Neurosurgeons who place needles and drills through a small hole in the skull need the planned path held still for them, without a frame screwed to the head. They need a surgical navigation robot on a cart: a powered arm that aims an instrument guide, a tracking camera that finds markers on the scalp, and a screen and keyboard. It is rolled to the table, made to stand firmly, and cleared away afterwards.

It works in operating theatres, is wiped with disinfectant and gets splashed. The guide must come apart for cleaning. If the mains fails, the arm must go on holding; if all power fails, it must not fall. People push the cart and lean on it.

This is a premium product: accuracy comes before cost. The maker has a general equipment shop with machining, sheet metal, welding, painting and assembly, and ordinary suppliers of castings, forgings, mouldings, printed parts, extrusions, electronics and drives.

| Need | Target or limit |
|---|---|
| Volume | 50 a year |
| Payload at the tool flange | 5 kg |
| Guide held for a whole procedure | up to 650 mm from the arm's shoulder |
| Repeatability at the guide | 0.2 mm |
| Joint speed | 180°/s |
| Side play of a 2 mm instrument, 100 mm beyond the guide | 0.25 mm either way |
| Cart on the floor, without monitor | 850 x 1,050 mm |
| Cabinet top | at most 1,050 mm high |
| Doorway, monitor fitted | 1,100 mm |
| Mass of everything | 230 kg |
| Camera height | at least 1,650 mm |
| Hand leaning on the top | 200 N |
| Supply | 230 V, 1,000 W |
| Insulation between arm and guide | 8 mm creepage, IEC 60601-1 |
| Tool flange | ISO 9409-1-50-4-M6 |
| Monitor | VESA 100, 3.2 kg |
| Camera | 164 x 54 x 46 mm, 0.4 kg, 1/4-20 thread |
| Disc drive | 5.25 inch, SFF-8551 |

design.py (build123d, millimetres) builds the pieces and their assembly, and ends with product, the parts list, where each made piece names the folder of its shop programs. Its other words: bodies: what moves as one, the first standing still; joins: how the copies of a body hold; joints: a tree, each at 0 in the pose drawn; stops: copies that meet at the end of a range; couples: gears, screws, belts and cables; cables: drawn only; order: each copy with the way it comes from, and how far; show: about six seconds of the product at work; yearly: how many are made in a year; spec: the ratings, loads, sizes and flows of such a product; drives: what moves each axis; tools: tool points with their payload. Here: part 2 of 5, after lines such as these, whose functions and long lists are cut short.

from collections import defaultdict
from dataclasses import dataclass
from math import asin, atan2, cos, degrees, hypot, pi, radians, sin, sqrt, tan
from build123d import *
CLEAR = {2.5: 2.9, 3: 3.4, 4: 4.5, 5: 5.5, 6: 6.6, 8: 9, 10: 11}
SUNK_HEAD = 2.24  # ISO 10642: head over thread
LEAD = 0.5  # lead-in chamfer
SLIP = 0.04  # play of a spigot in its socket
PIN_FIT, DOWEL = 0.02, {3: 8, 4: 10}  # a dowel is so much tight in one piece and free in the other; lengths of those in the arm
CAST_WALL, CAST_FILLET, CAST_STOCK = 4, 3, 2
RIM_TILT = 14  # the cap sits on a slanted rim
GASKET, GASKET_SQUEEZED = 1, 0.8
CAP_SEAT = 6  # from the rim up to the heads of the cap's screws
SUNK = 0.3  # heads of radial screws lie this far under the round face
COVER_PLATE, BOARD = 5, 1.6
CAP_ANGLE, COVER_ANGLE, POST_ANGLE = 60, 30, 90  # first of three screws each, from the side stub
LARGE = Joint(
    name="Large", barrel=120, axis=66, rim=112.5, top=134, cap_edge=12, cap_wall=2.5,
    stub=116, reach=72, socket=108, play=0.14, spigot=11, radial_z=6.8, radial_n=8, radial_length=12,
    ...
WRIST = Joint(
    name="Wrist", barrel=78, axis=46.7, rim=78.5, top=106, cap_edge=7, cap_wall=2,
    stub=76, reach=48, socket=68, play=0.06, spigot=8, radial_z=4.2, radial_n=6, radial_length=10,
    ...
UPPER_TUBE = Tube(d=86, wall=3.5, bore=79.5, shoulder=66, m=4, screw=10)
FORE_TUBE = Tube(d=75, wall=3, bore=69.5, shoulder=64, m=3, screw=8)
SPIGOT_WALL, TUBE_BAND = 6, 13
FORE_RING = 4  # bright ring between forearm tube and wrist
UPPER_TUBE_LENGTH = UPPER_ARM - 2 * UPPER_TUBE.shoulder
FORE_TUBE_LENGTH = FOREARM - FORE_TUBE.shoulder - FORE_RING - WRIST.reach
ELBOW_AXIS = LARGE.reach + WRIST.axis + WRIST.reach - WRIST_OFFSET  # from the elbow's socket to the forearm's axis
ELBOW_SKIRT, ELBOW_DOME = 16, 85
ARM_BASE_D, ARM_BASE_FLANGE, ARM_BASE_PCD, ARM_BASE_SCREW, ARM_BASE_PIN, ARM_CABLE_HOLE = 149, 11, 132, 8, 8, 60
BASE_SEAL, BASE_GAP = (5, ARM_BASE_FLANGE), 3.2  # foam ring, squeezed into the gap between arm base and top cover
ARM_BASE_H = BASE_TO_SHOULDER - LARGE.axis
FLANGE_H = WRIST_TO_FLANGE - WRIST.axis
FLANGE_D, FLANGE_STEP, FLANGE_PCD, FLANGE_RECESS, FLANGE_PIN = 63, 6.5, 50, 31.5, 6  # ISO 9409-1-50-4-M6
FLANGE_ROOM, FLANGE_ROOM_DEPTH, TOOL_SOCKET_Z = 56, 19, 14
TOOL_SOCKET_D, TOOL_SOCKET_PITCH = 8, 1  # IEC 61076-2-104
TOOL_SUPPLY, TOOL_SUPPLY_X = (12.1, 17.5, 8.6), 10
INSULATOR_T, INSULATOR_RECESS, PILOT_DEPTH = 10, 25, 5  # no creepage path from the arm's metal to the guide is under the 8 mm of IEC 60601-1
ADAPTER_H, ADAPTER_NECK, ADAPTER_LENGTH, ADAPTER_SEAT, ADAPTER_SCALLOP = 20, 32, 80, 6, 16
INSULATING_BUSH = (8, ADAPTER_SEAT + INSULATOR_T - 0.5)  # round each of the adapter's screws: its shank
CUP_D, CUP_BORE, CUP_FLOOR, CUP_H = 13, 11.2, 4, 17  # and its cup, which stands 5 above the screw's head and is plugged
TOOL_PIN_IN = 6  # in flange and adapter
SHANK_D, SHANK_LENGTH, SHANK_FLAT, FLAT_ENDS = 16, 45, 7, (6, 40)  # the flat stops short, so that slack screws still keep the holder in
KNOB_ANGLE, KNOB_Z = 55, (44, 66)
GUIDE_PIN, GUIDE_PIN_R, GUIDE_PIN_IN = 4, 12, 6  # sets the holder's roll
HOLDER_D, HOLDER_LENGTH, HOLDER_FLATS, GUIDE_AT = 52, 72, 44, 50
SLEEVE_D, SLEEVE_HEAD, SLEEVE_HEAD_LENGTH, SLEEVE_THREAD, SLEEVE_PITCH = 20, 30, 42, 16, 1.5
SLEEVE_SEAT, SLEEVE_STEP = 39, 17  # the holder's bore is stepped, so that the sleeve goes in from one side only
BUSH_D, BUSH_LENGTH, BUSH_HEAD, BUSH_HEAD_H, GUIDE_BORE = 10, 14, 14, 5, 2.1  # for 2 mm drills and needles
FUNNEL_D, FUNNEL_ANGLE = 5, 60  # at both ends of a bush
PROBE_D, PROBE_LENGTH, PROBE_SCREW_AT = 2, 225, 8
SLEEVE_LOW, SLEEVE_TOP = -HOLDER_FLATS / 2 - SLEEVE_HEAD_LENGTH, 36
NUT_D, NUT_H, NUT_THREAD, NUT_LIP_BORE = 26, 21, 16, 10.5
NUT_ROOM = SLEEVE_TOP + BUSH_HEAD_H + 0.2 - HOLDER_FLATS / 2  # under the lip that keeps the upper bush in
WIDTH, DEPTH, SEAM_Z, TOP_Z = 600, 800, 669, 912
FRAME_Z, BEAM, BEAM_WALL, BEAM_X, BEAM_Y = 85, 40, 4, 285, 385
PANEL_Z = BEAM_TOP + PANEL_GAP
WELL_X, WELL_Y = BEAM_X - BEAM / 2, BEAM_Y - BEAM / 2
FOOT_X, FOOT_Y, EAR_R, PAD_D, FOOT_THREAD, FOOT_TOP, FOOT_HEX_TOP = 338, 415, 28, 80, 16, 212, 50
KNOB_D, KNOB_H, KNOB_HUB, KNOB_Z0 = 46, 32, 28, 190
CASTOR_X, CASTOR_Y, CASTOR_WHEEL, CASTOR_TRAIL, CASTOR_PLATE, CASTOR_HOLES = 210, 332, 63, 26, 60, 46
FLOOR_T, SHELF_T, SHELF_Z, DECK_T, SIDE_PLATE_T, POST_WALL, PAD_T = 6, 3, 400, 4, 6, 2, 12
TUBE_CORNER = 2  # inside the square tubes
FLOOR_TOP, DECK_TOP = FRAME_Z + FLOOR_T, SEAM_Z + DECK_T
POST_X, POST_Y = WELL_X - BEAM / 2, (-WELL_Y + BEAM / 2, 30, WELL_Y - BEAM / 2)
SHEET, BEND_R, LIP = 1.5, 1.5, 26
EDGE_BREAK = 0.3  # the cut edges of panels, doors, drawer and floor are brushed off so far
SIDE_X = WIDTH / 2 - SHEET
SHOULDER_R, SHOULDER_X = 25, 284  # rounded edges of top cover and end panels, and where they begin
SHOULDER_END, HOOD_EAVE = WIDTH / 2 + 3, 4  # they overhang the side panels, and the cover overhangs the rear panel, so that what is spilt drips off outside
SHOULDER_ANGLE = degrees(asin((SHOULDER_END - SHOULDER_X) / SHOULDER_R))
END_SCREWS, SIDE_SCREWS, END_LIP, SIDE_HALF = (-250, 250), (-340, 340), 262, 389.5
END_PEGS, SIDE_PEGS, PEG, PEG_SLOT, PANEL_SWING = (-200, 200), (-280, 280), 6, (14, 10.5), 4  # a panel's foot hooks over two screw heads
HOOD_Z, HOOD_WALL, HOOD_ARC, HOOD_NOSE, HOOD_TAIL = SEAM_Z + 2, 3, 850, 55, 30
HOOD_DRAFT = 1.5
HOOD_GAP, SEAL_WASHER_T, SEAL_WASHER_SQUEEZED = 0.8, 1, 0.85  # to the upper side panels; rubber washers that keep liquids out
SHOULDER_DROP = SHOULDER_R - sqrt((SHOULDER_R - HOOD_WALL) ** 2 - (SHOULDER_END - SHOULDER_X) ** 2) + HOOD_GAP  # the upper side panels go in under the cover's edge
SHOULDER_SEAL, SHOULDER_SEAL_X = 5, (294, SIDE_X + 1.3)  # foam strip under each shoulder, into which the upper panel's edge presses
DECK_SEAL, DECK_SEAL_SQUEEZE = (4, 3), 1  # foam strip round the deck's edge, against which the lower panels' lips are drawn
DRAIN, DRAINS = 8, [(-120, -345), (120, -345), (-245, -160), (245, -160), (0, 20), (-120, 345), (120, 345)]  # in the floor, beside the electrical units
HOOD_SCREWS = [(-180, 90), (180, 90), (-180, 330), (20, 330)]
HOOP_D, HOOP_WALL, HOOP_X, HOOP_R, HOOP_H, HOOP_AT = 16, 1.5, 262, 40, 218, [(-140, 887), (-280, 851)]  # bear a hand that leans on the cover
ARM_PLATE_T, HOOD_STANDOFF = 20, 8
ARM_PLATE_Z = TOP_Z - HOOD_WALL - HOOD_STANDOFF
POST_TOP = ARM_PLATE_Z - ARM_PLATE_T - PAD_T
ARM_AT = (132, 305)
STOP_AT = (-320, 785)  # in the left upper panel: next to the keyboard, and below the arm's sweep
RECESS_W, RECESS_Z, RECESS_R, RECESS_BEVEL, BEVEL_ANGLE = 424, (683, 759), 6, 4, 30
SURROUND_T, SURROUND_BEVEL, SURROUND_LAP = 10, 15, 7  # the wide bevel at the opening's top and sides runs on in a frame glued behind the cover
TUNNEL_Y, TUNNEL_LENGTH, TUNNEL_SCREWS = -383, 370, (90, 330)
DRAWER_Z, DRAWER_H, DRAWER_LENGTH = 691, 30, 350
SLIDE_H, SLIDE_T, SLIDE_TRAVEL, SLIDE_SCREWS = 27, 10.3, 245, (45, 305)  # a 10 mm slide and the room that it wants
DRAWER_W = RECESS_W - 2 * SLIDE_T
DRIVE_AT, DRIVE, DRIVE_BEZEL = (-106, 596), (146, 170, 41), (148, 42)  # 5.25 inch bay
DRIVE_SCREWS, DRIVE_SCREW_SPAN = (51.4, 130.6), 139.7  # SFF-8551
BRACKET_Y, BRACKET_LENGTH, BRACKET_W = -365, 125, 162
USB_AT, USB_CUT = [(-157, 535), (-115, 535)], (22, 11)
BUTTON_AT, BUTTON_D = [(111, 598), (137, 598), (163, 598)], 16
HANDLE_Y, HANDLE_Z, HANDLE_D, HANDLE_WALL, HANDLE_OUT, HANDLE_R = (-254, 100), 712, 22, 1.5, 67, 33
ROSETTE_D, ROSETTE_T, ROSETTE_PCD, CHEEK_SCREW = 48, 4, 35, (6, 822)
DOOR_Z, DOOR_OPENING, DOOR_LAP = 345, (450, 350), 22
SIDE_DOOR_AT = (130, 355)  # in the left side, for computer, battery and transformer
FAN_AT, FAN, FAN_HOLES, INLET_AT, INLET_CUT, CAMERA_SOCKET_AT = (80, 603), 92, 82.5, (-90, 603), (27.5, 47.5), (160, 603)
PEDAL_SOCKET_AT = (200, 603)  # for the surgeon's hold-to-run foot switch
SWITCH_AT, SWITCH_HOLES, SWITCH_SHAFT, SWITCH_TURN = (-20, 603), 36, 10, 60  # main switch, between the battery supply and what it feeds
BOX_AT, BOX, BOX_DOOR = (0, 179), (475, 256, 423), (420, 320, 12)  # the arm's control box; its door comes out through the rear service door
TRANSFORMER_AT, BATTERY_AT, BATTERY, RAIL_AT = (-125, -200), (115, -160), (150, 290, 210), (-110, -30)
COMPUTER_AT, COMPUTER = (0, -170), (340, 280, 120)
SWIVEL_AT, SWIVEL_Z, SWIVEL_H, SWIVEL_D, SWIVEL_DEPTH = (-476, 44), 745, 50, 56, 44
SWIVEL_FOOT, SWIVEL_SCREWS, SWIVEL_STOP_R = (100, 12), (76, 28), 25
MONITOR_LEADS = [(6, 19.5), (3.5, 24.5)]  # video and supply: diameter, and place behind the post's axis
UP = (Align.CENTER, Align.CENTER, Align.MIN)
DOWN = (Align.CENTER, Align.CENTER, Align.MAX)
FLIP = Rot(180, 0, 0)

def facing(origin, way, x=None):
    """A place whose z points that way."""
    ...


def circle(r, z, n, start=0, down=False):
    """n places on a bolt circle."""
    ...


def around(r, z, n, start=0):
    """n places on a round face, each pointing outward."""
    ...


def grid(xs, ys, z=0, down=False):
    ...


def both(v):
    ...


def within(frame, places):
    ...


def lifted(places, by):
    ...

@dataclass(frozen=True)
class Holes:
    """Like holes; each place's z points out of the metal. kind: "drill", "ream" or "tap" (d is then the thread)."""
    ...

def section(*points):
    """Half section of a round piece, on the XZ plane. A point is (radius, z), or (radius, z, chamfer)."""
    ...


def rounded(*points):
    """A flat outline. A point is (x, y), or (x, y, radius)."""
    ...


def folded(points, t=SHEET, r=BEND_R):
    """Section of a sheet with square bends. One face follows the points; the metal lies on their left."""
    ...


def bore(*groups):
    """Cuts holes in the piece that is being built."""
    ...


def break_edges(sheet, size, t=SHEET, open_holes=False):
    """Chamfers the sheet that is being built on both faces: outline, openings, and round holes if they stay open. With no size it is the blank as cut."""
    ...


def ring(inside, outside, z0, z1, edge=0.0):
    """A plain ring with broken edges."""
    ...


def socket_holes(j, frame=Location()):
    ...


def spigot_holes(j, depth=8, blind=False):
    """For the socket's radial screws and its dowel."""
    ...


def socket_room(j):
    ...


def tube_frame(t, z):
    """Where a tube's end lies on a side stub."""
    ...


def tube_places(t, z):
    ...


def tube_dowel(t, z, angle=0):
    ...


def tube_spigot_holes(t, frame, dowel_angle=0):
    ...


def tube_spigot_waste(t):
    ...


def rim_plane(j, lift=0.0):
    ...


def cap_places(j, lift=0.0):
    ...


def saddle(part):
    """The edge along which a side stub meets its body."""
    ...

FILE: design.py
def driver_board(j):
    with BuildPart() as board:
        with BuildSketch():
            Circle(j.board / 2)
            Circle(j.tube / 2 + 1, mode=Mode.SUBTRACT)
            with PolarLocations(j.lobe_r, 3, CAP_ANGLE):
                Circle(j.lobe + 1.2, mode=Mode.SUBTRACT)
            with PolarLocations(j.post_r, 3, POST_ANGLE):
                Circle(j.small_m / 2 + 0.1, mode=Mode.SUBTRACT)
        extrude(amount=BOARD)
    return board.part


def make_large_driver_board():
    return driver_board(LARGE)


def make_wrist_driver_board():
    return driver_board(WRIST)


def gasket(j):
    stretch = 1 / cos(radians(RIM_TILT))
    spots = [(p.position.X * stretch, p.position.Y) for p in cap_places(j)]
    with BuildPart() as part:
        with BuildSketch():
            for r, mode in ((j.barrel / 2 - 0.3, Mode.ADD), (j.barrel / 2 - 3.5, Mode.SUBTRACT)):
                Ellipse(r * stretch, r, mode=mode)
            with Locations(*spots):
                Circle(j.lobe - 0.3)
                Circle(j.small_m / 2 + 0.4, mode=Mode.SUBTRACT)
        extrude(amount=GASKET)
    return part.part


def make_large_gasket():
    return gasket(LARGE)


def make_wrist_gasket():
    return gasket(WRIST)


def cap_dome(j, inset):
    return Plane.XZ * rounded((0, j.axis - inset), (j.barrel / 2 - inset, j.axis - inset), (j.barrel / 2 - inset, j.top - inset, j.cap_edge - inset), (0, j.top - inset))


def cap(j):
    seats = [p * Rot(0, 0, CAP_ANGLE + 120 * k) for k, p in enumerate(cap_places(j, CAP_SEAT))]
    well = j.small_m + 0.1
    with BuildPart() as room:
        revolve(cap_dome(j, j.cap_wall), Axis.Z)
        with BuildSketch(Plane.XY.offset(j.axis - j.cap_wall)), PolarLocations(j.lobe_r + 4, 3, CAP_ANGLE):
            SlotCenterToCenter(8, 2 * j.lobe)
        extrude(amount=j.top, mode=Mode.SUBTRACT)  # bosses
    with BuildPart() as part:
        revolve(cap_dome(j, 0), Axis.Z)
        add(room.part, mode=Mode.SUBTRACT)
        split(bisect_by=rim_plane(j, GASKET_SQUEEZED))
        with BuildSketch(*[Plane(seat * Pos(4, 0, 0)) for seat in seats]):
            SlotCenterToCenter(8, 2 * well)
        extrude(amount=j.top, mode=Mode.SUBTRACT)  # scallops for the screw heads
        bore(Holes(seats, CLEAR[j.small_m], CAP_SEAT + 2))
    return part.part


def make_large_cap():
    return cap(LARGE)


def make_wrist_cap():
    return cap(WRIST)


# ================================================================ arm: links
def arm_base_holes():
    """It is screwed on from below, so that the arm goes on and comes off as one calibrated unit."""
    return [Holes(circle(ARM_BASE_PCD / 2, 0, 4, 45, down=True), ARM_BASE_SCREW, ARM_BASE_FLANGE, "tap"),
            Holes(circle(ARM_BASE_PCD / 2, ARM_BASE_FLANGE, 2), ARM_BASE_PIN + PIN_FIT, ARM_BASE_FLANGE, "ream"),
            *socket_holes(LARGE, Pos(0, 0, ARM_BASE_H))]


def make_arm_base():
    floor = ARM_BASE_H - LARGE.band
    with BuildPart() as base:
        revolve(section((ARM_CABLE_HOLE / 2, 0), (ARM_BASE_D / 2, 0, LEAD), (ARM_BASE_D / 2, ARM_BASE_FLANGE, 1), (LARGE.stub / 2, ARM_BASE_FLANGE), (LARGE.stub / 2, ARM_BASE_H),
                        (LARGE.socket / 2, ARM_BASE_H, LEAD), (LARGE.socket / 2, floor), (LARGE.socket / 2 - 4, floor), (LARGE.socket / 2 - 4, 5), (ARM_CABLE_HOLE / 2, 5, 1)), Axis.Z)
        bore(*arm_base_holes())
    return base.part


def elbow_body(radius, dome, stub, more):
    """A dome on a short skirt, with the forearm's stub; more is added at both open ends."""
    with BuildPart() as body:
        with BuildSketch(Plane.XZ.rotated((0, 0, 180))):
            with Locations((0, -ELBOW_SKIRT)):
                Ellipse(radius, dome)
                Rectangle(radius, dome, align=(Align.MIN, Align.MAX), mode=Mode.INTERSECT)
                Rectangle(radius, ELBOW_SKIRT + more, align=(Align.MIN, Align.MIN))
        revolve()
        with BuildSketch(Plane.YZ), Locations((0, -ELBOW_AXIS)):
            Circle(stub / 2)
        extrude(amount=FORE_TUBE.shoulder + FORE_TUBE.lap + more)
    return body.part


def elbow_outside(more=0.0):
    with BuildPart() as elbow:
        add(elbow_body(LARGE.stub / 2, ELBOW_DOME, FORE_TUBE.d, more))
        fillet(saddle(elbow.part), 2 * CAST_FILLET)
    return elbow.part


def elbow_core(more):
    return elbow_body(LARGE.socket / 2 - CAST_STOCK, ELBOW_DOME - CAST_WALL - 1, FORE_TUBE.bore - 2 * SPIGOT_WALL, more)


def elbow_holes():
    return socket_holes(LARGE) + tube_spigot_holes(FORE_TUBE, tube_frame(FORE_TUBE, -ELBOW_AXIS))


def make_elbow():
    frame = tube_frame(FORE_TUBE, -ELBOW_AXIS)
    with BuildPart() as elbow:
        add(elbow_outside())
        add(elbow_core(5), mode=Mode.SUBTRACT)
        revolve(socket_room(LARGE), Axis.Z, mode=Mode.SUBTRACT)
        revolve(frame * tube_spigot_waste(FORE_TUBE), Axis(frame), mode=Mode.SUBTRACT)
        bore(*elbow_holes())
    return elbow.part


def arm_tube_holes(t, length):
    ends = (t.screw_at, length - t.screw_at)
    return [Holes([p for z in ends for p in tube_places(t, z)], CLEAR[t.m], t.wall + 0.5, sink=SUNK_HEAD * t.m + 2 * SUNK),
            Holes([p for z in ends for p in tube_dowel(t, z)], t.m + PIN_FIT, t.wall + 0.5, "ream")]


def arm_tube(t, length):
    outside, seat, inside, lap = t.d / 2, t.bore / 2, t.d / 2 - t.wall, t.lap + 1
    with BuildPart() as tube:
        revolve(section((seat, 0, LEAD), (outside, 0), (outside, length), (seat, length, LEAD), (seat, length - lap), (inside, length - lap - 1), (inside, lap + 1), (seat, lap)), Axis.Z)
        bore(*arm_tube_holes(t, length))
    return tube.part


def make_upper_arm_tube():
    return arm_tube(UPPER_TUBE, UPPER_TUBE_LENGTH)


def make_forearm_tube():
    return arm_tube(FORE_TUBE, FORE_TUBE_LENGTH)


def forearm_ring_holes():
    return spigot_holes(WRIST, SPIGOT_WALL) + tube_spigot_holes(FORE_TUBE, Pos(0, 0, FORE_RING), 180)


def make_forearm_ring():
    """A spigot like an output flange's for the wrist, and one for the forearm tube."""
    inside, wrist, tube, end = FORE_TUBE.bore / 2 - SPIGOT_WALL, (WRIST.socket - WRIST.play) / 2, (FORE_TUBE.bore - SLIP) / 2, FORE_RING + FORE_TUBE.lap
    with BuildPart() as part:
        revolve(section((inside, -WRIST.spigot), (wrist, -WRIST.spigot, LEAD), (wrist, 0), (WRIST.barrel / 2, 0, 0.3), (WRIST.barrel / 2, FORE_RING, 0.3),
                        (tube, FORE_RING), (tube, end, LEAD), (inside, end)), Axis.Z)
        bore(*forearm_ring_holes())
    return part.part


def tool_flange_holes():
    return [Holes(circle(FLANGE_PCD / 2, -FLANGE_H, 4, 45, down=True), 6, 10, "tap", blind=True),
            Holes(circle(FLANGE_PCD / 2, -FLANGE_H, 1, down=True), FLANGE_PIN + 0.01, 7, "ream", blind=True),
            Holes(around(WRIST.stub / 2, -TOOL_SOCKET_Z, 1, 180), TOOL_SOCKET_D, (WRIST.stub - FLANGE_ROOM) / 2 + 1, "tap", fine=TOOL_SOCKET_PITCH),
            *socket_holes(WRIST)]


def make_tool_flange():
    step = FLANGE_STEP - FLANGE_H
    with BuildPart() as flange:
        revolve(section((0, -FLANGE_ROOM_DEPTH), (FLANGE_ROOM / 2, -FLANGE_ROOM_DEPTH), (FLANGE_ROOM / 2, -WRIST.band), (WRIST.socket / 2, -WRIST.band), (WRIST.socket / 2, 0, LEAD),
                        (WRIST.stub / 2, 0), (WRIST.stub / 2, step, 1.5), (FLANGE_D / 2, step), (FLANGE_D / 2, -FLANGE_H, LEAD), (FLANGE_RECESS / 2, -FLANGE_H, LEAD),
                        (FLANGE_RECESS / 2, step), (0, step)), Axis.Z)
        bore(*tool_flange_holes())
    return flange.part


def make_tool_supply():
    with BuildPart() as module:
        Box(*TOOL_SUPPLY, align=(Align.MIN, Align.CENTER, Align.MIN))
    return module.part


def make_tool_socket():
    with BuildPart() as socket:
        revolve(section((0, -9), (4, -9), (4, 0), (5, 0), (5, 3), (4, 3), (4, 9), (3, 9), (3, 4), (0, 4)), Axis.Z)
    return socket.part


# ================================================================ instrument guide
def tool_screws(z):
    return circle(FLANGE_PCD / 2, z, 4, 45)


def insulator_holes():
    return [Holes(tool_screws(INSULATOR_T), INSULATING_BUSH[0] + 0.2, INSULATOR_T), Holes(circle(FLANGE_PCD / 2, INSULATOR_T, 1), FLANGE_PIN + 0.1, INSULATOR_T)]


def make_tool_insulator():
    spigot, recess, floor = (FLANGE_RECESS - SLIP) / 2, INSULATOR_RECESS / 2, INSULATOR_T - PILOT_DEPTH
    with BuildPart() as insulator:
        revolve(section((0, -PILOT_DEPTH), (spigot, -PILOT_DEPTH, LEAD), (spigot, 0), (FLANGE_D / 2, 0), (FLANGE_D / 2, INSULATOR_T), (recess, INSULATOR_T, LEAD), (recess, floor), (0, floor)), Axis.Z)
        bore(*insulator_holes())
    return insulator.part


def make_insulating_bush():
    (d, length), inside = INSULATING_BUSH, 3.1
    with BuildPart() as bush:
        revolve(section((inside, -length), (d / 2, -length, 0.3), (d / 2, 0), (CUP_D / 2, 0), (CUP_D / 2, CUP_H), (CUP_BORE / 2, CUP_H, 0.3), (CUP_BORE / 2, CUP_FLOOR), (inside, CUP_FLOOR)), Axis.Z)
    return bush.part


def make_cup_plug():
    with BuildPart() as plug:
        revolve(section((0, -5), (CUP_BORE / 2 + 0.15, -5, 0.8), (CUP_BORE / 2 + 0.15, 0), (CUP_D / 2, 0), (CUP_D / 2, 1.5, LEAD), (0, 1.5)), Axis.Z)
    return plug.part


def guide_pin(z, down=False):
    return circle(GUIDE_PIN_R, z, 1, KNOB_ANGLE + 90, down)


def adapter_holes():
    return [Holes(tool_screws(ADAPTER_SEAT), INSULATING_BUSH[0] + 0.2, ADAPTER_SEAT),
            Holes(circle(FLANGE_PCD / 2, 0, 1, down=True), FLANGE_PIN + PIN_FIT, TOOL_PIN_IN, "ream", blind=True),
            Holes(guide_pin(ADAPTER_LENGTH), GUIDE_PIN + PIN_FIT, 5, "ream", blind=True),
            Holes([p for z in KNOB_Z for p in around(ADAPTER_NECK / 2, z, 1, KNOB_ANGLE)], 5, (ADAPTER_NECK - SHANK_D) / 2 + 1, "tap")]


def make_tool_adapter():
    spigot, end, floor = (INSULATOR_RECESS - SLIP) / 2, 0.5 - PILOT_DEPTH, ADAPTER_LENGTH - SHANK_LENGTH - 2
    with BuildPart() as adapter:
        revolve(section((0, end), (spigot, end, LEAD), (spigot, 0), (FLANGE_D / 2, 0, LEAD), (FLANGE_D / 2, ADAPTER_H, LEAD), (ADAPTER_NECK / 2, ADAPTER_H, 0.8),
                        (ADAPTER_NECK / 2, ADAPTER_LENGTH, 1), (SHANK_D / 2, ADAPTER_LENGTH, LEAD), (SHANK_D / 2, floor), (0, floor)), Axis.Z)
        with BuildSketch(Plane.XY.offset(ADAPTER_SEAT)), PolarLocations((FLANGE_PCD + ADAPTER_SCALLOP) / 2, 4, 45):
            SlotCenterToCenter(ADAPTER_SCALLOP, ADAPTER_SCALLOP)
        extrude(amount=ADAPTER_H, mode=Mode.SUBTRACT)  # scallops for the insulating bushes' cups
        bore(*adapter_holes())
    return adapter.part


def holder_holes():
    mouth = around(HOLDER_FLATS / 2, GUIDE_AT, 1, 180)
    return [Holes(mouth, SLEEVE_STEP, HOLDER_FLATS), Holes(mouth, SLEEVE_D, SLEEVE_SEAT, "ream", blind=True),
            Holes(guide_pin(0, down=True), GUIDE_PIN - PIN_FIT, GUIDE_PIN_IN, "ream", blind=True),
            Holes([Pos(0, 0, HOLDER_LENGTH)], 5, HOLDER_LENGTH - GUIDE_AT - SLEEVE_D / 2 + 1, "tap")]  # a thumb screw takes up the sleeve's play


def make_guide_holder():
    shank = (SHANK_D - SLIP) / 2
    with BuildPart() as holder:
        revolve(section((0, -SHANK_LENGTH), (shank, -SHANK_LENGTH, 1), (shank, 0), (HOLDER_D / 2, 0, 8), (HOLDER_D / 2, HOLDER_LENGTH, 3), (0, HOLDER_LENGTH)), Axis.Z)
        Box(HOLDER_FLATS, 2 * HOLDER_D, 3 * HOLDER_LENGTH, mode=Mode.INTERSECT)
        with Locations(Rot(0, 0, KNOB_ANGLE) * Pos(SHANK_FLAT, 0, -FLAT_ENDS[0])):
            Box(SHANK_D, 2 * SHANK_D, FLAT_ENDS[1] - FLAT_ENDS[0], align=(Align.MIN, Align.CENTER, Align.MAX), mode=Mode.SUBTRACT)  # flat for the thumb screws
        bore(*holder_holes())
    return holder.part


def sleeve_hole():
    return Holes(around(SLEEVE_HEAD / 2, SLEEVE_LOW + PROBE_SCREW_AT, 1, -90), 5, (SLEEVE_HEAD - BUSH_D) / 2 + 1, "tap")


SLEEVE_RELIEF = (SLEEVE_SEAT - 0.5 - HOLDER_FLATS / 2, 3)  # its place and width


def make_guide_sleeve():
    shank, flat, screw, relief, (end, width) = (SLEEVE_D - SLIP) / 2, HOLDER_FLATS / 2, SLEEVE_THREAD / 2, SLEEVE_THREAD / 2 - 1.1, SLEEVE_RELIEF
    with BuildPart() as sleeve:
        revolve(section((BUSH_D / 2, SLEEVE_LOW, LEAD), (SLEEVE_HEAD / 2, SLEEVE_LOW, 4), (SLEEVE_HEAD / 2, -flat, LEAD), (shank, -flat), (shank, end, LEAD), (relief, end),
                        (relief, end + width), (screw, end + width), (screw, SLEEVE_TOP, 1), (BUSH_D / 2, SLEEVE_TOP, LEAD)), Axis.Z)
        bore(sleeve_hole())
    return sleeve.part


def make_guide_nut():
    screw, core, lip = SLEEVE_THREAD / 2, (SLEEVE_THREAD - SLEEVE_PITCH) / 2, NUT_LIP_BORE / 2
    with BuildPart() as nut:
        revolve(section((screw, 0, LEAD), (NUT_D / 2, 0, LEAD), (NUT_D / 2, NUT_H, LEAD), (lip, NUT_H, LEAD), (lip, NUT_ROOM), (core, NUT_ROOM), (core, NUT_THREAD), (screw, NUT_THREAD)), Axis.Z)
    return nut.part


def bush_hole():
    """The thumb screw passes through it: it keeps the lower bush in, and presses the instrument against the bush's far wall."""
    return Holes(around(BUSH_D / 2, -PROBE_SCREW_AT, 1, 90), CLEAR[5], BUSH_D / 2 - 0.8, blind=True)


BUSH_SEAT = BUSH_D - 0.03  # both bushes slip out, for cleaning or for another instrument


def make_guide_bush(grinding_stock=0.0):
    seat, inside, head, mouth = BUSH_SEAT / 2 + grinding_stock, GUIDE_BORE / 2, BUSH_HEAD / 2, FUNNEL_D / 2
    funnel = (mouth - inside) / tan(radians(FUNNEL_ANGLE / 2))
    with BuildPart() as bush:
        revolve(section((mouth, -BUSH_LENGTH), (seat, -BUSH_LENGTH, LEAD + grinding_stock), (seat, 0), (head, 0), (head, BUSH_HEAD_H, LEAD), (mouth, BUSH_HEAD_H),
                        (inside, BUSH_HEAD_H - funnel), (inside, funnel - BUSH_LENGTH)), Axis.Z)
        fillet(bush.edges().filter_by_position(Axis.Z, 0, 0).filter_by(GeomType.CIRCLE).sort_by(SortBy.RADIUS)[0], LEAD)
        bore(bush_hole())
    return bush.part


def make_probe():
    with BuildPart() as probe:
        revolve(section((0, -PROBE_LENGTH), (PROBE_D / 2, 2 - PROBE_LENGTH), (PROBE_D / 2, 0), (4, 0), (4, 9, 1), (0, 9)), Axis.Z)
    return probe.part


# ================================================================ cart: welded frame
def box_tube(wall, length):
    with BuildPart() as tube:
        with BuildSketch():
            RectangleRounded(BEAM, BEAM, TUBE_CORNER + wall)
            RectangleRounded(BEAM - 2 * wall, BEAM - 2 * wall, TUBE_CORNER, mode=Mode.SUBTRACT)
        extrude(amount=length / 2, both=True)
    return tube.part


def beam_holes(places):
    return Holes([facing((0, BEAM / 2, z), (0, 1, 0)) for z in places], PEG, BEAM_WALL, "tap")


def make_side_beam():
    with BuildPart() as beam:
        add(box_tube(BEAM_WALL, 2 * WELL_Y))
        bore(beam_holes(SIDE_PEGS))
    return beam.part


def make_cross_beam():
    with BuildPart() as beam:
        add(box_tube(BEAM_WALL, 2 * WELL_X))
        bore(beam_holes(END_PEGS))
    return beam.part


def make_tall_post():
    return box_tube(POST_WALL, POST_TOP - FLOOR_TOP)


def make_short_post():
    return box_tube(POST_WALL, SEAM_Z - FLOOR_TOP)


def corner_hole():
    return Holes([Pos(FOOT_X - BEAM_X, FOOT_Y - BEAM_Y, BEAM / 2)], FOOT_THREAD, BEAM, "tap")


def make_corner_block():
    half, ear = BEAM / 2, (FOOT_X - BEAM_X, FOOT_Y - BEAM_Y)
    with BuildPart() as block:
        with BuildSketch() as outline:
            Polygon((-half, -half), (half, -half), (ear[0] + 14, ear[1] - 20), (ear[0] - 8, ear[1] + 24), (-half, half), align=None)
            with Locations(ear):
                Circle(EAR_R)
            fillet([v for v in outline.vertices() if abs(hypot(v.X - ear[0], v.Y - ear[1]) - EAR_R) < 0.01 and v.X < ear[0] + EAR_R - 0.01], 15)
        extrude(amount=half, both=True)
        bore(corner_hole())
    return block.part


def pad_hole():
    return Holes([Pos(0, 0, PAD_T)], 8, PAD_T, "tap")


def make_post_pad():
    with BuildPart() as pad:
        with BuildSketch():
            RectangleRounded(BEAM, BEAM, TUBE_CORNER + POST_WALL)
        extrude(amount=PAD_T)
        bore(pad_hole())
    return pad.part


CASTOR_PLACES = grid(both(CASTOR_X), both(CASTOR_Y))
CASTOR_SCREWS = grid(both(CASTOR_HOLES / 2), both(CASTOR_HOLES / 2))
BOX_SCREWS = grid(both(BOX[0] / 2 + 14), both(100))
BATTERY_SCREWS = grid(both(BATTERY[0] / 2 + 10), both(BATTERY[1] / 2 - 30))
COMPUTER_SCREWS = grid(both(COMPUTER[0] / 2 + 10), both(COMPUTER[1] / 2 - 30))
RAIL_SCREWS = grid(both(75), [0])
CLINCH_HOLE, STUD_HOLE = 5.4, 5  # for self-clinching nuts M4 and studs M5


def floor_holes():
    """They are drilled from the open underside, where a countersink takes off the burr."""
    below = lambda places: [place * FLIP for place in places]
    tapped = lambda m, places: Holes(below(places), m, FLOOR_T, "tap", sink=m + 2 * EDGE_BREAK)
    return [tapped(6, [c * s for c in CASTOR_PLACES for s in CASTOR_SCREWS] + within(Pos(BOX_AT), BOX_SCREWS)),
            tapped(5, within(Pos(BATTERY_AT), BATTERY_SCREWS) + within(Pos(RAIL_AT), RAIL_SCREWS)),
            Holes(below([Pos(TRANSFORMER_AT)]), CLEAR[8], FLOOR_T)]


def make_floor_plate(edge=EDGE_BREAK):
    with BuildPart() as plate:
        with BuildSketch():
            Rectangle(2 * WELL_X, 2 * WELL_Y)
            with Locations(*DRAINS):
                Circle(DRAIN / 2, mode=Mode.SUBTRACT)
        extrude(amount=FLOOR_T)
        break_edges(plate, edge, FLOOR_T, open_holes=True)
        bore(*floor_holes())
    return plate.part


def shelf_holes():
    return Holes(within(Pos(*COMPUTER_AT, SHELF_T), COMPUTER_SCREWS), CLINCH_HOLE, SHELF_T)


def make_shelf():
    half, front, back = POST_X - BEAM / 2, POST_Y[0] - BEAM / 2, POST_Y[1] + BEAM / 2
    with BuildPart() as shelf:
        extrude(rounded((-half, front), (half, front), (half, back), (150, back), (150, back - 50, 10), (-150, back - 50, 10), (-150, back), (-half, back)), SHELF_T)
        with BuildSketch(), Locations(COMPUTER_AT):
            RectangleRounded(COMPUTER[0] - 40, COMPUTER[1] - 80, 20)  # way for air
        extrude(amount=SHELF_T, mode=Mode.SUBTRACT)
        bore(shelf_holes())
    return shelf.part


PANEL_SCREWS = grid(END_SCREWS, both(BEAM_Y)) + grid(both(BEAM_X), SIDE_SCREWS)
TUNNEL_FEET = grid(both(RECESS_W / 2 + 13), TUNNEL_SCREWS)
BRACKET_FEET = grid(both(BRACKET_W / 2 + 11), (15, BRACKET_LENGTH - 15))
DECK_X, DECK_Y, DECK_R = SIDE_X - SIDE_PLATE_T, DEPTH / 2 - 7, 16
DECK_OPENING = (400, 10, 365)  # width, front and back: way for cables, air, and the key for the arm's screws
EARTH_AT, PANEL_EARTH_AT, DOOR_EARTH_AT, FRONT_EARTH_X, SIDE_EARTH_X = (222, 250), (-160, 590), (0, -160), 40, -30
PLATE_EARTH_AT = (180, 170)


def deck_holes():
    top = Pos(0, 0, DECK_T)
    feet = within(Pos(0, TUNNEL_Y), TUNNEL_FEET) + within(Pos(DRIVE_AT[0], BRACKET_Y), BRACKET_FEET)
    return [Holes(within(top, feet), 4, DECK_T, "tap"), Holes([top * Pos(EARTH_AT)], STUD_HOLE, DECK_T)]


def make_deck():
    with BuildPart() as deck:
        with BuildSketch():
            RectangleRounded(2 * DECK_X, 2 * DECK_Y, DECK_R)
            with Locations(*grid(both(POST_X), POST_Y[1:])):
                RectangleRounded(BEAM + 0.2, BEAM + 0.2, 2, mode=Mode.SUBTRACT)
            with Locations(*grid(both(HOOP_X), [y for y, _ in HOOP_AT])):
                Circle(HOOP_D / 2 + 0.15, mode=Mode.SUBTRACT)
            with Locations((0, DECK_OPENING[1])):
                RectangleRounded(DECK_OPENING[0], DECK_OPENING[2] - DECK_OPENING[1], 15, align=(Align.CENTER, Align.MIN), mode=Mode.SUBTRACT)
            with Locations(*PANEL_SCREWS):
                Circle(CLEAR[5] / 2, mode=Mode.SUBTRACT)  # wide, to set the panels' gaps
        extrude(amount=DECK_T)
        bore(*deck_holes())
    return deck.part


def make_deck_seal():
    width, height = DECK_SEAL
    with BuildPart() as seal:
        with BuildSketch():
            for more, mode in ((width, Mode.ADD), (0, Mode.SUBTRACT)):
                RectangleRounded(2 * (DECK_X + more), 2 * (DECK_Y + more), DECK_R + more, mode=mode)
        extrude(amount=height)
    return seal.part


# Side plates and upper side panels are drawn flat: x is the cart's y, y its height, z its x
ROSETTE_SCREWS = circle(ROSETTE_PCD / 2, 0, 3, 60)
HANDLE_ENDS = [Pos(HANDLE_Y[0], HANDLE_Z), Pos(HANDLE_Y[1], HANDLE_Z) * Rot(0, 0, 180)]
HANDLE_SCREWS = [end * screw for end in HANDLE_ENDS for screw in ROSETTE_SCREWS]
BRACKET_SCREWS = within(Pos(SWIVEL_AT[1], SWIVEL_Z + SWIVEL_H / 2), grid(both(SWIVEL_SCREWS[0] / 2), both(SWIVEL_SCREWS[1] / 2)))
MONITOR_CABLE_AT, GLAND, GLAND_LEAD_Z = (200, 760), 25, (-2.5, 4)  # its hole lets a video plug through


SIDE_OPENING, SIDE_PLATE_END = (150, 290, 702), (372, 865)  # front, back and sill of the way in to the arm's screws and plug; the upright behind it
PANEL_STUDS, PANEL_STUD_HOLE = [(130, 822), (308, 848), (308, 690)], 7  # the right upper panel is held from inside, so that its face stays smooth
LEFT_SCREWS = [(100, 822), (352, 848), (352, 690)]  # the left one, which goes on last, from outside


def upper_panel_screws(left):
    return [Pos(at) for at in [CHEEK_SCREW] + LEFT_SCREWS * left]


def side_plate_holes():
    top = Pos(0, 0, SIDE_PLATE_T)
    return [Holes(within(top, HANDLE_SCREWS), 4, SIDE_PLATE_T, "tap"), Holes(within(top, BRACKET_SCREWS + upper_panel_screws(True)), 6, SIDE_PLATE_T, "tap")]

def make_side_plate():
    (front, back, sill), (end, top) = SIDE_OPENING, SIDE_PLATE_END
    with BuildPart() as plate:
        with BuildSketch():
            add(rounded((-300, HOOD_Z), (end, HOOD_Z), (end, top, 10), (back, top, 10), (back, sill, 20), (front, sill, 20), (front, 845, 10), (-30, 845, 20), (-90, 750, 30), (-300, 750, 20)))
            for at, size in (((-125, 710), (170, 36)), (((back + end) / 2, 770), (38, 100))):
                with Locations(at):
                    RectangleRounded(*size, 12, mode=Mode.SUBTRACT)  # to save weight
            with Locations(*PANEL_STUDS):
                Circle(PANEL_STUD_HOLE / 2, mode=Mode.SUBTRACT)
        extrude(amount=SIDE_PLATE_T)
        bore(*side_plate_holes())
    return plate.part


ARM_PLACE = Pos(*ARM_AT, ARM_PLATE_Z)
ARM_PLATE_Y = (POST_Y[1] - BEAM / 2, 380)


def arm_plate_holes():
    return [Holes(grid(both(POST_X), POST_Y[1:]), CLEAR[8], ARM_PLATE_T, counter=(14, 9)),
            Holes(within(Pos(ARM_AT), circle(ARM_BASE_PCD / 2, -ARM_PLATE_T, 4, 45, down=True)), CLEAR[ARM_BASE_SCREW], ARM_PLATE_T),
            Holes(within(Pos(ARM_AT), circle(ARM_BASE_PCD / 2, 0, 2)), ARM_BASE_PIN - PIN_FIT, 12, "ream", blind=True),
            Holes([Pos(at) for at in HOOD_SCREWS], 4, 10, "tap", blind=True),
            Holes([Pos(*PLATE_EARTH_AT, -ARM_PLATE_T) * FLIP], 5, 12, "tap", blind=True)]


def make_arm_plate():
    with BuildPart() as plate:
        with BuildSketch():
            with Locations((0, sum(ARM_PLATE_Y) / 2)):
                Rectangle(2 * WELL_X, ARM_PLATE_Y[1] - ARM_PLATE_Y[0])
            with Locations(ARM_AT):
                Circle(ARM_CABLE_HOLE / 2, mode=Mode.SUBTRACT)
            with Locations((-55, 150)):
                RectangleRounded(190, 160, 40, mode=Mode.SUBTRACT)  # away from the arm, to save weight
        extrude(amount=-ARM_PLATE_T)
        bore(*arm_plate_holes())
    return plate.part


# ================================================================ cart: feet and castors
def make_levelling_foot():
    with BuildPart() as stem:
        revolve(section((0, 10), (7, 10, 2), (7, 24), (FOOT_THREAD / 2, 26), (FOOT_THREAD / 2, FOOT_TOP, 1.2), (0, FOOT_TOP)), Axis.Z)
        with BuildSketch(Plane.XY.offset(FOOT_HEX_TOP)):
            RegularPolygon(12, 6, major_radius=False)
        extrude(amount=-14)
    return stem.part


def make_foot_pad():
    with BuildPart() as pad:
        revolve(section((0, 0), (PAD_D / 2, 0, 1), (PAD_D / 2, 7), (PAD_D / 2 - 8, 14), (13, 22), (7.1, 22), (7.1, 10), (0, 10)), Axis.Z)
    return pad.part


def foot_knob_holes():
    return [Holes([FLIP], FOOT_THREAD, FOOT_TOP - KNOB_Z0 + 2, "tap", blind=True), Holes(around(KNOB_HUB / 2, 8, 1), 5, (KNOB_HUB - FOOT_THREAD) / 2 + 1.5, "tap")]


def make_foot_knob():
    with BuildPart() as knob:
        revolve(section((0, 0), (KNOB_HUB / 2, 0, 1), (KNOB_HUB / 2, KNOB_H / 2), (KNOB_D / 2, KNOB_H / 2, 1.5), (KNOB_D / 2, KNOB_H + 2, 3), (0, KNOB_H + 2)), Axis.Z)
        bore(*foot_knob_holes())
    return knob.part


def castor_axle(wheel, trail, height):
    return facing((trail, 0, wheel / 2 - height), (0, 1, 0), (1, 0, 0))


def make_castor_plate():
    with BuildPart() as plate:
        with BuildSketch():
            RectangleRounded(CASTOR_PLATE, CASTOR_PLATE, 6)
            with Locations(*CASTOR_SCREWS):
                Circle(CLEAR[6] / 2, mode=Mode.SUBTRACT)
        extrude(amount=-2.5)
        Cylinder(22, 9, align=DOWN)
        Cylinder(6, 16, align=DOWN)  # king pin
    return plate.part


def make_castor_fork():
    axle = (CASTOR_TRAIL, CASTOR_WHEEL / 2 - FRAME_Z)
    with BuildPart() as fork:
        with BuildSketch(Plane.XZ):
            add(rounded((-22, -12), (-22, -20), (axle[0] - 6, axle[1] - 10, 6), (axle[0] + 10, axle[1] - 10, 8), (22, -12)))
        extrude(amount=17, both=True)
        with Locations((0, 0, -17)):
            Box(120, 29, 80, align=DOWN, mode=Mode.SUBTRACT)
        with Locations((0, 0, -9.05)):
            Cylinder(23, 8, align=DOWN)
            Cylinder(6.05, 7.2, align=DOWN, mode=Mode.SUBTRACT)
        with Locations(castor_axle(CASTOR_WHEEL, CASTOR_TRAIL, FRAME_Z)):
            Cylinder(4, 34)
        for side in both(1):
            with BuildSketch(Plane(castor_axle(CASTOR_WHEEL, CASTOR_TRAIL, FRAME_Z)).offset(17 * side)):
                Circle(6.5)
            extrude(amount=0.6 * side)  # the axle's riveted heads
    return fork.part


def make_castor_wheel():
    with BuildPart() as wheel:
        tyre = CASTOR_WHEEL / 2
        revolve(Plane.XZ * rounded((4.05, -14.3), (9, -14.3), (9, -8), (tyre - 9, -8), (tyre - 9, -12), (tyre, -12, 6), (tyre, 12, 6), (tyre - 9, 12), (tyre - 9, 8), (9, 8), (9, 14.3), (4.05, 14.3)), Axis.Z)
    return wheel.part


# ================================================================ cart: covers
PANEL_H = SEAM_Z - PANEL_Z


def on_panel(x, z):
    """A place on the outside of an end panel, which lies in the plane y = 0 with its foot at z = 0."""
    return facing((x, 0, z - PANEL_Z), (0, -1, 0), (1, 0, 0))


def under_lip(x):
    """A place under a panel's lower lip, pointing up; its y runs along the lip."""
    return Pos(x, DEPTH / 2 - BEAM_Y) * Rot(0, 0, 90 if x > 0 else -90)


def lip_hole(x):
    return Holes([under_lip(x) * FLIP], STUD_HOLE, SHEET)


def panel_section():
    return folded([(LIP, PANEL_H), (0, PANEL_H), (0, 0), (LIP, 0)])


def panel_nut_places(screws):
    """Under the upper lip, pointing down."""
    return grid(screws, [DEPTH / 2 - BEAM_Y], PANEL_H - SHEET, down=True)


def panel_fixings(pegs, screws):
    """Cuts the lower lip's slots, and the holes of the nuts in the upper one."""
    with BuildSketch() as slots, Locations(*[(x, DEPTH / 2 - BEAM_Y) for x in pegs]):
        SlotOverall(*PEG_SLOT)
    extrude(slots.sketch, SHEET, mode=Mode.SUBTRACT)
    bore(Holes(panel_nut_places(screws), CLINCH_HOLE, SHEET))


def end_panel():
    """A sheet with a lip at head and foot, whose upright edges are rolled."""
    with BuildPart() as panel:
        with BuildSketch() as plan:
            with BuildLine():
                for side in both(1):
                    ends = []
                    for r in (SHOULDER_R, SHOULDER_R - SHEET):
                        arc = [(side * (SHOULDER_X + r * sin(radians(a))), SHOULDER_R - r * cos(radians(a))) for a in (0, SHOULDER_ANGLE / 2, SHOULDER_ANGLE)]
                        ThreePointArc(*arc)
                        Line((0, SHOULDER_R - r), arc[0])
                        ends.append(arc[2])
                    Line(*ends)
            make_face()
        extrude(plan.sketch, PANEL_H, dir=(0, 0, 1))
        with Locations(*[(0, 0, z) for z in (0, PANEL_H)]):
            Box(2 * END_LIP + 4, 10, 2 * (BEND_R + SHEET + 1), mode=Mode.SUBTRACT)  # bend reliefs
        extrude(Plane.YZ * panel_section(), END_LIP, both=True)
        panel_fixings(END_PEGS, END_SCREWS)
    return panel.part


def make_front_panel(edge=EDGE_BREAK):
    with BuildPart() as panel:
        add(end_panel())
        with Locations(on_panel(*DRIVE_AT)):
            Box(DRIVE_BEZEL[0] + 1, DRIVE_BEZEL[1] + 1, 10, mode=Mode.SUBTRACT)
        with Locations(*[on_panel(*at) for at in USB_AT]):
            Box(*USB_CUT, 10, mode=Mode.SUBTRACT)
        bore(Holes([on_panel(*at) for at in BUTTON_AT], BUTTON_D + 0.2, SHEET), lip_hole(FRONT_EARTH_X))
        break_edges(panel, edge)
    return panel.part


DOOR_SCREWS = grid(both(DOOR_OPENING[0] / 2 + DOOR_LAP / 2), (-150, 0, 150))
FAN_SCREWS = grid(both(FAN_HOLES / 2), both(FAN_HOLES / 2))
INLET_SCREWS = grid(both(20), [0])
SWITCH_SCREWS = grid(both(SWITCH_HOLES / 2), both(SWITCH_HOLES / 2))


def doorway(place):
    """Cuts a door's opening and the holes of its nuts."""
    with BuildSketch(Plane(place)) as opening:
        RectangleRounded(*DOOR_OPENING, 12)
    extrude(opening.sketch, -SHEET, mode=Mode.SUBTRACT)
    bore(Holes(within(place, DOOR_SCREWS), CLINCH_HOLE, SHEET))


def make_rear_panel(edge=EDGE_BREAK):
    with BuildPart() as panel:
        add(end_panel())
        doorway(on_panel(0, DOOR_Z))
        with BuildSketch(Plane(on_panel(*INLET_AT))):
            RectangleRounded(*INLET_CUT, 2)
        with BuildSketch(Plane(on_panel(*FAN_AT))):
            for y in range(-36, 37, 9):
                with Locations((0, y)):
                    SlotOverall(round(2 * sqrt((FAN / 2 - 2) ** 2 - y * y)), 5.5)
        extrude(amount=-SHEET, mode=Mode.SUBTRACT)
        bore(Holes(within(on_panel(*FAN_AT), FAN_SCREWS) + within(on_panel(*SWITCH_AT), SWITCH_SCREWS), CLEAR[4], SHEET), Holes([on_panel(*SWITCH_AT)], SWITCH_SHAFT, SHEET),
             Holes(within(on_panel(*INLET_AT), INLET_SCREWS), CLEAR[3], SHEET), Holes([on_panel(*CAMERA_SOCKET_AT), on_panel(*PEDAL_SOCKET_AT)], BUTTON_D + 0.2, SHEET),
             Holes([on_panel(*PANEL_EARTH_AT)], STUD_HOLE, SHEET))
        break_edges(panel, edge)
    return panel.part


def make_service_door(edge=EDGE_BREAK):
    with BuildPart() as door:
        with BuildSketch():
            RectangleRounded(DOOR_OPENING[0] + 2 * DOOR_LAP, DOOR_OPENING[1] + 2 * DOOR_LAP, 12)
            with Locations((0, -100)), GridLocations(85, 12, 4, 8):
                SlotOverall(70, 5, mode=Mode.SUBTRACT)
            with Locations(*DOOR_SCREWS):
                Circle(CLEAR[4] / 2, mode=Mode.SUBTRACT)
            with Locations(DOOR_EARTH_AT):
                Circle(STUD_HOLE / 2, mode=Mode.SUBTRACT)
        extrude(amount=SHEET)
        break_edges(door, edge)
    return door.part


def make_right_panel(edge=EDGE_BREAK):
    with BuildPart() as panel:
        extrude(Plane.YZ * panel_section(), SIDE_HALF, both=True)
        panel_fixings(SIDE_PEGS, SIDE_SCREWS)
        bore(lip_hole(SIDE_EARTH_X))
        break_edges(panel, edge)
    return panel.part


def make_left_panel(edge=EDGE_BREAK):
    with BuildPart() as panel:
        add(make_right_panel(edge=0))
        doorway(on_panel(*SIDE_DOOR_AT))
        break_edges(panel, edge)
    return panel.part


HOOD_H = TOP_Z - HOOD_Z


def hood_profile(inset, foot=0):
    """The top cover from the side, inset from its outer face: x is the cart's y, y the height over its foot."""
    lean, top, r = tan(radians(HOOD_DRAFT)), HOOD_H - inset, HOOD_ARC - inset
    end = lambda z: DEPTH / 2 - inset - z * lean
    rear = lambda z: end(z) + HOOD_EAVE
    nose = 0
    for _ in range(8):
        nose = top - r + sqrt(r * r - end(nose) ** 2)
    with BuildSketch() as profile:
        with BuildLine():
            Polyline((-end(nose), nose), (-end(foot), foot), (rear(foot), foot), (rear(top), top), (0, top))
            RadiusArc((0, top), (-end(nose), nose), -r)
        make_face()
        fillet(profile.vertices().sort_by_distance((-end(nose), nose, 0))[0], HOOD_NOSE - inset)
        fillet(profile.vertices().sort_by_distance((rear(top), top, 0))[0], HOOD_TAIL - inset)
    return profile.sketch


def hood_body(inset, foot):
    with BuildPart() as body:
        extrude(Plane.YZ * hood_profile(inset, foot), SHOULDER_X + SHOULDER_R - inset, both=True)
        sides = body.faces().filter_by(Plane.YZ)
        fillet([e for e in sides.edges() if e.center().Z > foot + 1], SHOULDER_R - inset)
    return body.part


STOP_HOLE = 22.3
MOUTH_W, MOUTH_H, MOUTH_R = RECESS_W + 2 * SURROUND_BEVEL, RECESS_Z[1] - RECESS_Z[0] + SURROUND_BEVEL, RECESS_R + SURROUND_BEVEL  # the drawer's opening in the cover
RECESS_MID = RECESS_Z[0] + MOUTH_H / 2 - HOOD_Z
RECESS_FACE = Pos(0, -DEPTH / 2 + RECESS_MID * tan(radians(HOOD_DRAFT)), RECESS_MID) * Rot(90 - HOOD_DRAFT, 0, 0)


def hood_holes():
    return Holes([Pos(*at, HOOD_H) for at in HOOD_SCREWS], CLEAR[4] + 1, HOOD_WALL)


def make_top_cover():
    with BuildPart() as hood:
        add(hood_body(0, 0))
        add(hood_body(HOOD_WALL, -10), mode=Mode.SUBTRACT)
        Box(2 * SHOULDER_END, 2 * DEPTH, 2 * HOOD_H, align=UP, mode=Mode.INTERSECT)
        with BuildSketch(Plane(RECESS_FACE)):
            RectangleRounded(MOUTH_W, MOUTH_H, MOUTH_R)
        extrude(amount=10, both=True, mode=Mode.SUBTRACT)
        for more in (0, RECESS_BEVEL + 1):
            with BuildSketch(Plane(RECESS_FACE).offset((more - RECESS_BEVEL) * tan(radians(BEVEL_ANGLE)))):
                RectangleRounded(MOUTH_W + 2 * more, MOUTH_H + 2 * more, MOUTH_R + more)
        loft(ruled=True, mode=Mode.SUBTRACT)  # bevel round the drawer's opening
        bore(hood_holes(), Holes([Pos(*ARM_AT, HOOD_H)], ARM_BASE_D + 2 * BASE_GAP, 14))
    return hood.part


def make_drawer_surround():
    """Open at its foot. It is drawn about the middle of the cover's opening."""
    slope, below = tan(radians(BEVEL_ANGLE)), Pos(0, -MOUTH_H / 2)
    with BuildPart() as frame:
        with BuildSketch():
            RectangleRounded(MOUTH_W + 2 * SURROUND_LAP, MOUTH_H + 2 * SURROUND_LAP, 3)
            with Locations(below):
                RectangleRounded(RECESS_W, 2 * (MOUTH_H - SURROUND_BEVEL), RECESS_R, mode=Mode.SUBTRACT)
        extrude(amount=-SURROUND_T)
        for more in (-SURROUND_BEVEL, 1):
            with BuildSketch(Plane.XY.offset(more * slope)), Locations(below):
                RectangleRounded(MOUTH_W + 2 * more, 2 * (MOUTH_H + more), MOUTH_R + more)
        loft(ruled=True, mode=Mode.SUBTRACT)
    return frame.part


def make_shoulder_seal(hand):
    """As it lies under the cover's left (-1) or right (1) shoulder."""
    inner, outer = SHOULDER_SEAL_X
    with BuildPart() as seal:
        add(hood_body(HOOD_WALL, 0))
        add(hood_body(HOOD_WALL + SHOULDER_SEAL, -10), mode=Mode.SUBTRACT)
        with Locations((hand * (inner + outer) / 2, 0)):
            Box(outer - inner, 2 * DEPTH, 2 * HOOD_H, align=UP, mode=Mode.INTERSECT)
    return seal.part


def make_seal_washer(inside, outside):
    return ring(inside, outside, 0, SEAL_WASHER_T)


def make_base_seal():
    return ring(ARM_BASE_D, ARM_BASE_D + 2 * BASE_SEAL[0], 0, BASE_SEAL[1])


def upper_panel(monitor, edge):
    with BuildPart() as panel:
        extrude(Pos(0, HOOD_Z) * hood_profile(SHOULDER_DROP), SHEET, dir=(0, 0, 1))
        break_edges(panel, edge)
        top = Pos(0, 0, SHEET)
        bore(Holes(within(top, HANDLE_SCREWS), CLEAR[4], SHEET), Holes(within(top, upper_panel_screws(monitor) + BRACKET_SCREWS * monitor), CLEAR[6], SHEET))
        if monitor:
            bore(Holes([top * Pos(MONITOR_CABLE_AT)], GLAND + 0.3, SHEET), Holes([top * Pos(STOP_AT)], STOP_HOLE, SHEET))
    return panel.part


def make_right_upper_panel(edge=EDGE_BREAK):
    return upper_panel(False, edge)


def make_left_upper_panel(edge=EDGE_BREAK):
    return upper_panel(True, edge)


def make_cable_gland():
    """In two halves round a slit rubber insert, so that leads go in with their plugs on."""
    with BuildPart() as gland:
        with BuildSketch():
            RegularPolygon(16, 6, major_radius=False)
        extrude(amount=6)
        revolve(section((0, -12), (GLAND / 2, -12, 0.8), (GLAND / 2, 6), (15, 6), (15, 18, 3), (0, 18)), Axis.Z)
        for (d, _), z in zip(MONITOR_LEADS, GLAND_LEAD_Z):
            with Locations((0, -z)):
                Hole(d / 2 + 0.1)
    return gland.part


def bent_tube(path, d, wall):
    with BuildPart() as tube:
        with BuildSketch(Plane(origin=path @ 0, z_dir=path % 0)):
            Circle(d / 2)
            Circle(d / 2 - wall, mode=Mode.SUBTRACT)
        sweep(path=path)
    return tube.part


def make_handle():
    span = HANDLE_Y[1] - HANDLE_Y[0]
    with BuildLine() as path:
        FilletPolyline((0, 0, 0), (0, 0, HANDLE_OUT - ROSETTE_T), (span, 0, HANDLE_OUT - ROSETTE_T), (span, 0, 0), radius=HANDLE_R)
    return bent_tube(path.wire(), HANDLE_D, HANDLE_WALL)


def make_hoop():
    with BuildLine() as path:
        FilletPolyline((0, 0, 0), (0, 0, HOOP_H), (2 * HOOP_X, 0, HOOP_H), (2 * HOOP_X, 0, 0), radius=HOOP_R)
    return bent_tube(path.wire(), HOOP_D, HOOP_WALL)


def rosette_holes():
    return Holes(lifted(ROSETTE_SCREWS, ROSETTE_T), CLEAR[4], ROSETTE_T, sink=SUNK_HEAD * 4)


def make_rosette():
    with BuildPart() as rosette:
        revolve(section((5, 0), (ROSETTE_D / 2, 0), (ROSETTE_D / 2, ROSETTE_T, 1), (5, ROSETTE_T)), Axis.Z)
        bore(rosette_holes())
    return rosette.part


# ================================================================ cart: drawer and drive bracket
def hat(width, height):
    """Section of a sheet bridge with feet, by its inside sizes."""
    half, foot = width / 2, width / 2 + LIP - 4
    return folded([(-foot, 0), (-half, 0), (-half, height), (half, height), (half, 0), (foot, 0)])


def slide_places(half, z):
    """On both side walls, pointing outward."""
    return [facing((side * half, y, z), (side, 0, 0)) for side in both(1) for y in SLIDE_SCREWS]


SLIDE_Z = DRAWER_Z + DRAWER_H / 2 + 1


def make_drawer_tunnel():
    with BuildPart() as tunnel:
        extrude(Plane.XZ * hat(RECESS_W, RECESS_Z[1] + 1 - DECK_TOP), TUNNEL_LENGTH, dir=(0, 1, 0))
        bore(Holes(lifted(TUNNEL_FEET, SHEET), CLEAR[4], SHEET), Holes(slide_places(RECESS_W / 2 + SHEET, SLIDE_Z - DECK_TOP), CLEAR[4], SHEET))
    return tunnel.part


def make_drawer(edge=EDGE_BREAK):
    half, start = DRAWER_W / 2, BEND_R + SHEET + 2
    with BuildPart() as tray:
        extrude(Plane.XZ.offset(-start) * folded([(-half, DRAWER_H), (-half, 0), (half, 0), (half, DRAWER_H)]), DRAWER_LENGTH - start, dir=(0, 1, 0))
        extrude(Plane.YZ * folded([(0, DRAWER_H), (0, 0), (start + 1, 0)]), half - BEND_R - SHEET - 1, both=True)
        bore(Holes(slide_places(half, SLIDE_Z - DRAWER_Z), CLEAR[4], SHEET))
        with BuildSketch(), Locations((0, 30)):
            SlotOverall(110, 22)  # finger slot
        extrude(amount=SHEET, mode=Mode.SUBTRACT)
        break_edges(tray, edge)
    return tray.part


def slide_holes(x, way):
    return Holes([facing((x, y, 0), (way, 0, 0)) for y in SLIDE_SCREWS], 4, 4.4, "tap")


def make_slide_rail():
    """The cabinet's rail of a ball slide: its back lies on x = 0, and it runs along y."""
    with BuildPart() as rail:
        with BuildSketch(Plane.XZ):
            Rectangle(SLIDE_T - 0.8, SLIDE_H, align=(Align.MIN, Align.CENTER))
            with Locations((4.6, 0)):
                Rectangle(3.4, SLIDE_H - 3, align=(Align.MIN, Align.CENTER), mode=Mode.SUBTRACT)
                Rectangle(SLIDE_T, SLIDE_H - 8, align=(Align.MIN, Align.CENTER), mode=Mode.SUBTRACT)
        extrude(amount=-DRAWER_LENGTH)
        with Locations(*[(4.6, y, 0) for y in (DRAWER_LENGTH - 3, DRAWER_LENGTH - 16 - SLIDE_TRAVEL)]):
            Box(0.8, 3, 8, align=(Align.MIN, Align.MIN, Align.CENTER))  # end stops
        bore(slide_holes(0, -1))
    return rail.part


def make_slide_runner():
    with BuildPart() as runner:
        with BuildSketch(Plane.XZ), Locations((5.6, 0)):
            Rectangle(2.3, SLIDE_H - 3.2, align=(Align.MIN, Align.CENTER))
            Rectangle(SLIDE_T - 5.6, SLIDE_H - 8.4, align=(Align.MIN, Align.CENTER))
        extrude(amount=3 - DRAWER_LENGTH)
        with Locations((4.7, DRAWER_LENGTH - 13, 0)):
            Box(0.9, 10, 8, align=(Align.MIN, Align.MIN, Align.CENTER))
        bore(slide_holes(SLIDE_T, 1))
    return runner.part


def make_keyboard():
    with BuildPart() as board:
        with BuildSketch():
            RectangleRounded(360, 130, 6)
        extrude(amount=14)
        with Locations((0, 0, 14)), GridLocations(58, 20, 6, 6):
            Box(55, 16, 4, align=UP)
    return board.part


DRIVE_FLOOR = DRIVE_AT[1] - DRIVE[2] / 2


def drive_holes():
    return Holes(grid(both(DRIVE_SCREW_SPAN / 2), DRIVE_SCREWS, down=True), 3, 5, "tap")


def make_drive_bracket():
    """Drawn feet down; it hangs under the deck."""
    height = SEAM_Z - DRIVE_FLOOR
    with BuildPart() as bracket:
        extrude(Plane.XZ * hat(BRACKET_W, height), BRACKET_LENGTH, dir=(0, 1, 0))
        bore(Holes(lifted(BRACKET_FEET, SHEET), CLEAR[4], SHEET),
             Holes([Pos(p.position.X, p.position.Y - DEPTH / 2 - BRACKET_Y, height + SHEET) for p in drive_holes().places], CLEAR[3], SHEET))
    return bracket.part


# ================================================================ cart: bought electrical units
def make_disc_drive():
    with BuildPart() as drive:
        Box(*DRIVE, align=(Align.CENTER, Align.MIN, Align.MIN))
        with Locations((0, -1, DRIVE[2] / 2)):
            Box(DRIVE_BEZEL[0], 5, DRIVE_BEZEL[1], align=(Align.CENTER, Align.MIN, Align.CENTER))
        with Locations((0, -1, 27)):
            Box(130, 1, 17, mode=Mode.SUBTRACT)  # tray
        with Locations((52, -1, 9)):
            Box(16, 1.5, 5)  # eject key
        bore(drive_holes())
    return drive.part


def make_usb_socket():
    with BuildPart() as socket:
        Box(USB_CUT[0] + 3, USB_CUT[1] + 3, 1.5, align=UP)
        Box(USB_CUT[0] - 0.4, USB_CUT[1] - 0.4, 26, align=DOWN)
        with Locations(*[(x, 0, -SHEET - 0.1) for x in both(USB_CUT[0] / 2 - 0.2)]):
            Box(1.2, 5, 2, align=DOWN)  # snap barbs
        Box(12.5, 5.1, 18, mode=Mode.SUBTRACT)
    return socket.part


def make_push_button():
    with BuildPart() as button:
        revolve(section((0, -28), (6, -28), (6, -14), (BUTTON_D / 2, -14), (BUTTON_D / 2, 0), (9.5, 0), (9.5, 2, 0.8), (6.4, 2), (6.4, 1), (6, 1), (6, 2.3), (0, 2.3)), Axis.Z)
    return button.part


def make_round_socket(out):
    """With its plug, or with its cap."""
    with BuildPart() as socket:
        revolve(section((0, -16), (BUTTON_D / 2, -16), (BUTTON_D / 2, 0), (10, 0), (10, 2, 0.5), (7, 2), (7, out, 2), (0, out)), Axis.Z)
    return socket.part


def make_stop_body():
    with BuildPart() as body:
        revolve(section((0, -13), (11, -13), (11, 0), (15, 0), (15, 11, 1), (8.05, 11), (8.05, 2), (0, 2)), Axis.Z)
    return body.part


def make_stop_head():
    with BuildPart() as head:
        revolve(Plane.XZ * rounded((0, 7), (8, 7), (8, 20), (20, 24), (20, 37, 7), (0, 39)), Axis.Z)
    return head.part


STOP_DEPTH = 47


def make_stop_contacts():
    """Two contact blocks on their coupling, which is clipped onto the body's end."""
    with BuildPart() as contacts:
        with Locations((0, 0, -13)):
            Box(29.5, 29.5, 6, align=DOWN)
            Box(20, 38, STOP_DEPTH - 13, align=DOWN)
    return contacts.part


def fan_holes():
    return Holes(FAN_SCREWS, 4, 8, "tap")


def make_fan():
    with BuildPart() as fan:
        with BuildSketch():
            RectangleRounded(FAN, FAN, 4)
            Circle(FAN / 2 - 2, mode=Mode.SUBTRACT)
            Circle(17)
            with PolarLocations(30, 7):
                Rectangle(30, 2.5)
        extrude(amount=-25)
        bore(fan_holes())
    return fan.part


def make_mains_inlet():
    """IEC 60320 C14, with fuse drawer and two-pole switch."""
    with BuildPart() as inlet:
        with BuildSketch():
            RectangleRounded(31, 51.5, 2)
            SlotOverall(50, 10)
        extrude(amount=3)
        with BuildSketch():
            RectangleRounded(INLET_CUT[0] - 0.5, INLET_CUT[1] - 0.5, 2)
        extrude(amount=-28)
        with Locations((0, -13.5, 3)):
            Box(24, 16.3, 17, align=DOWN, mode=Mode.SUBTRACT)
        with Locations((0, 14, 3)):
            Box(19, 13, 3, align=UP)
        bore(Holes(lifted(INLET_SCREWS, 3), CLEAR[3], 3, sink=SUNK_HEAD * 3))
    return inlet.part


SWITCH_PLATE, SWITCH_BODY, SWITCH_BASE, SWITCH_STAGE, SWITCH_KNOB = (48, 5), 43, 18, 9.6, (29, 34, 20)
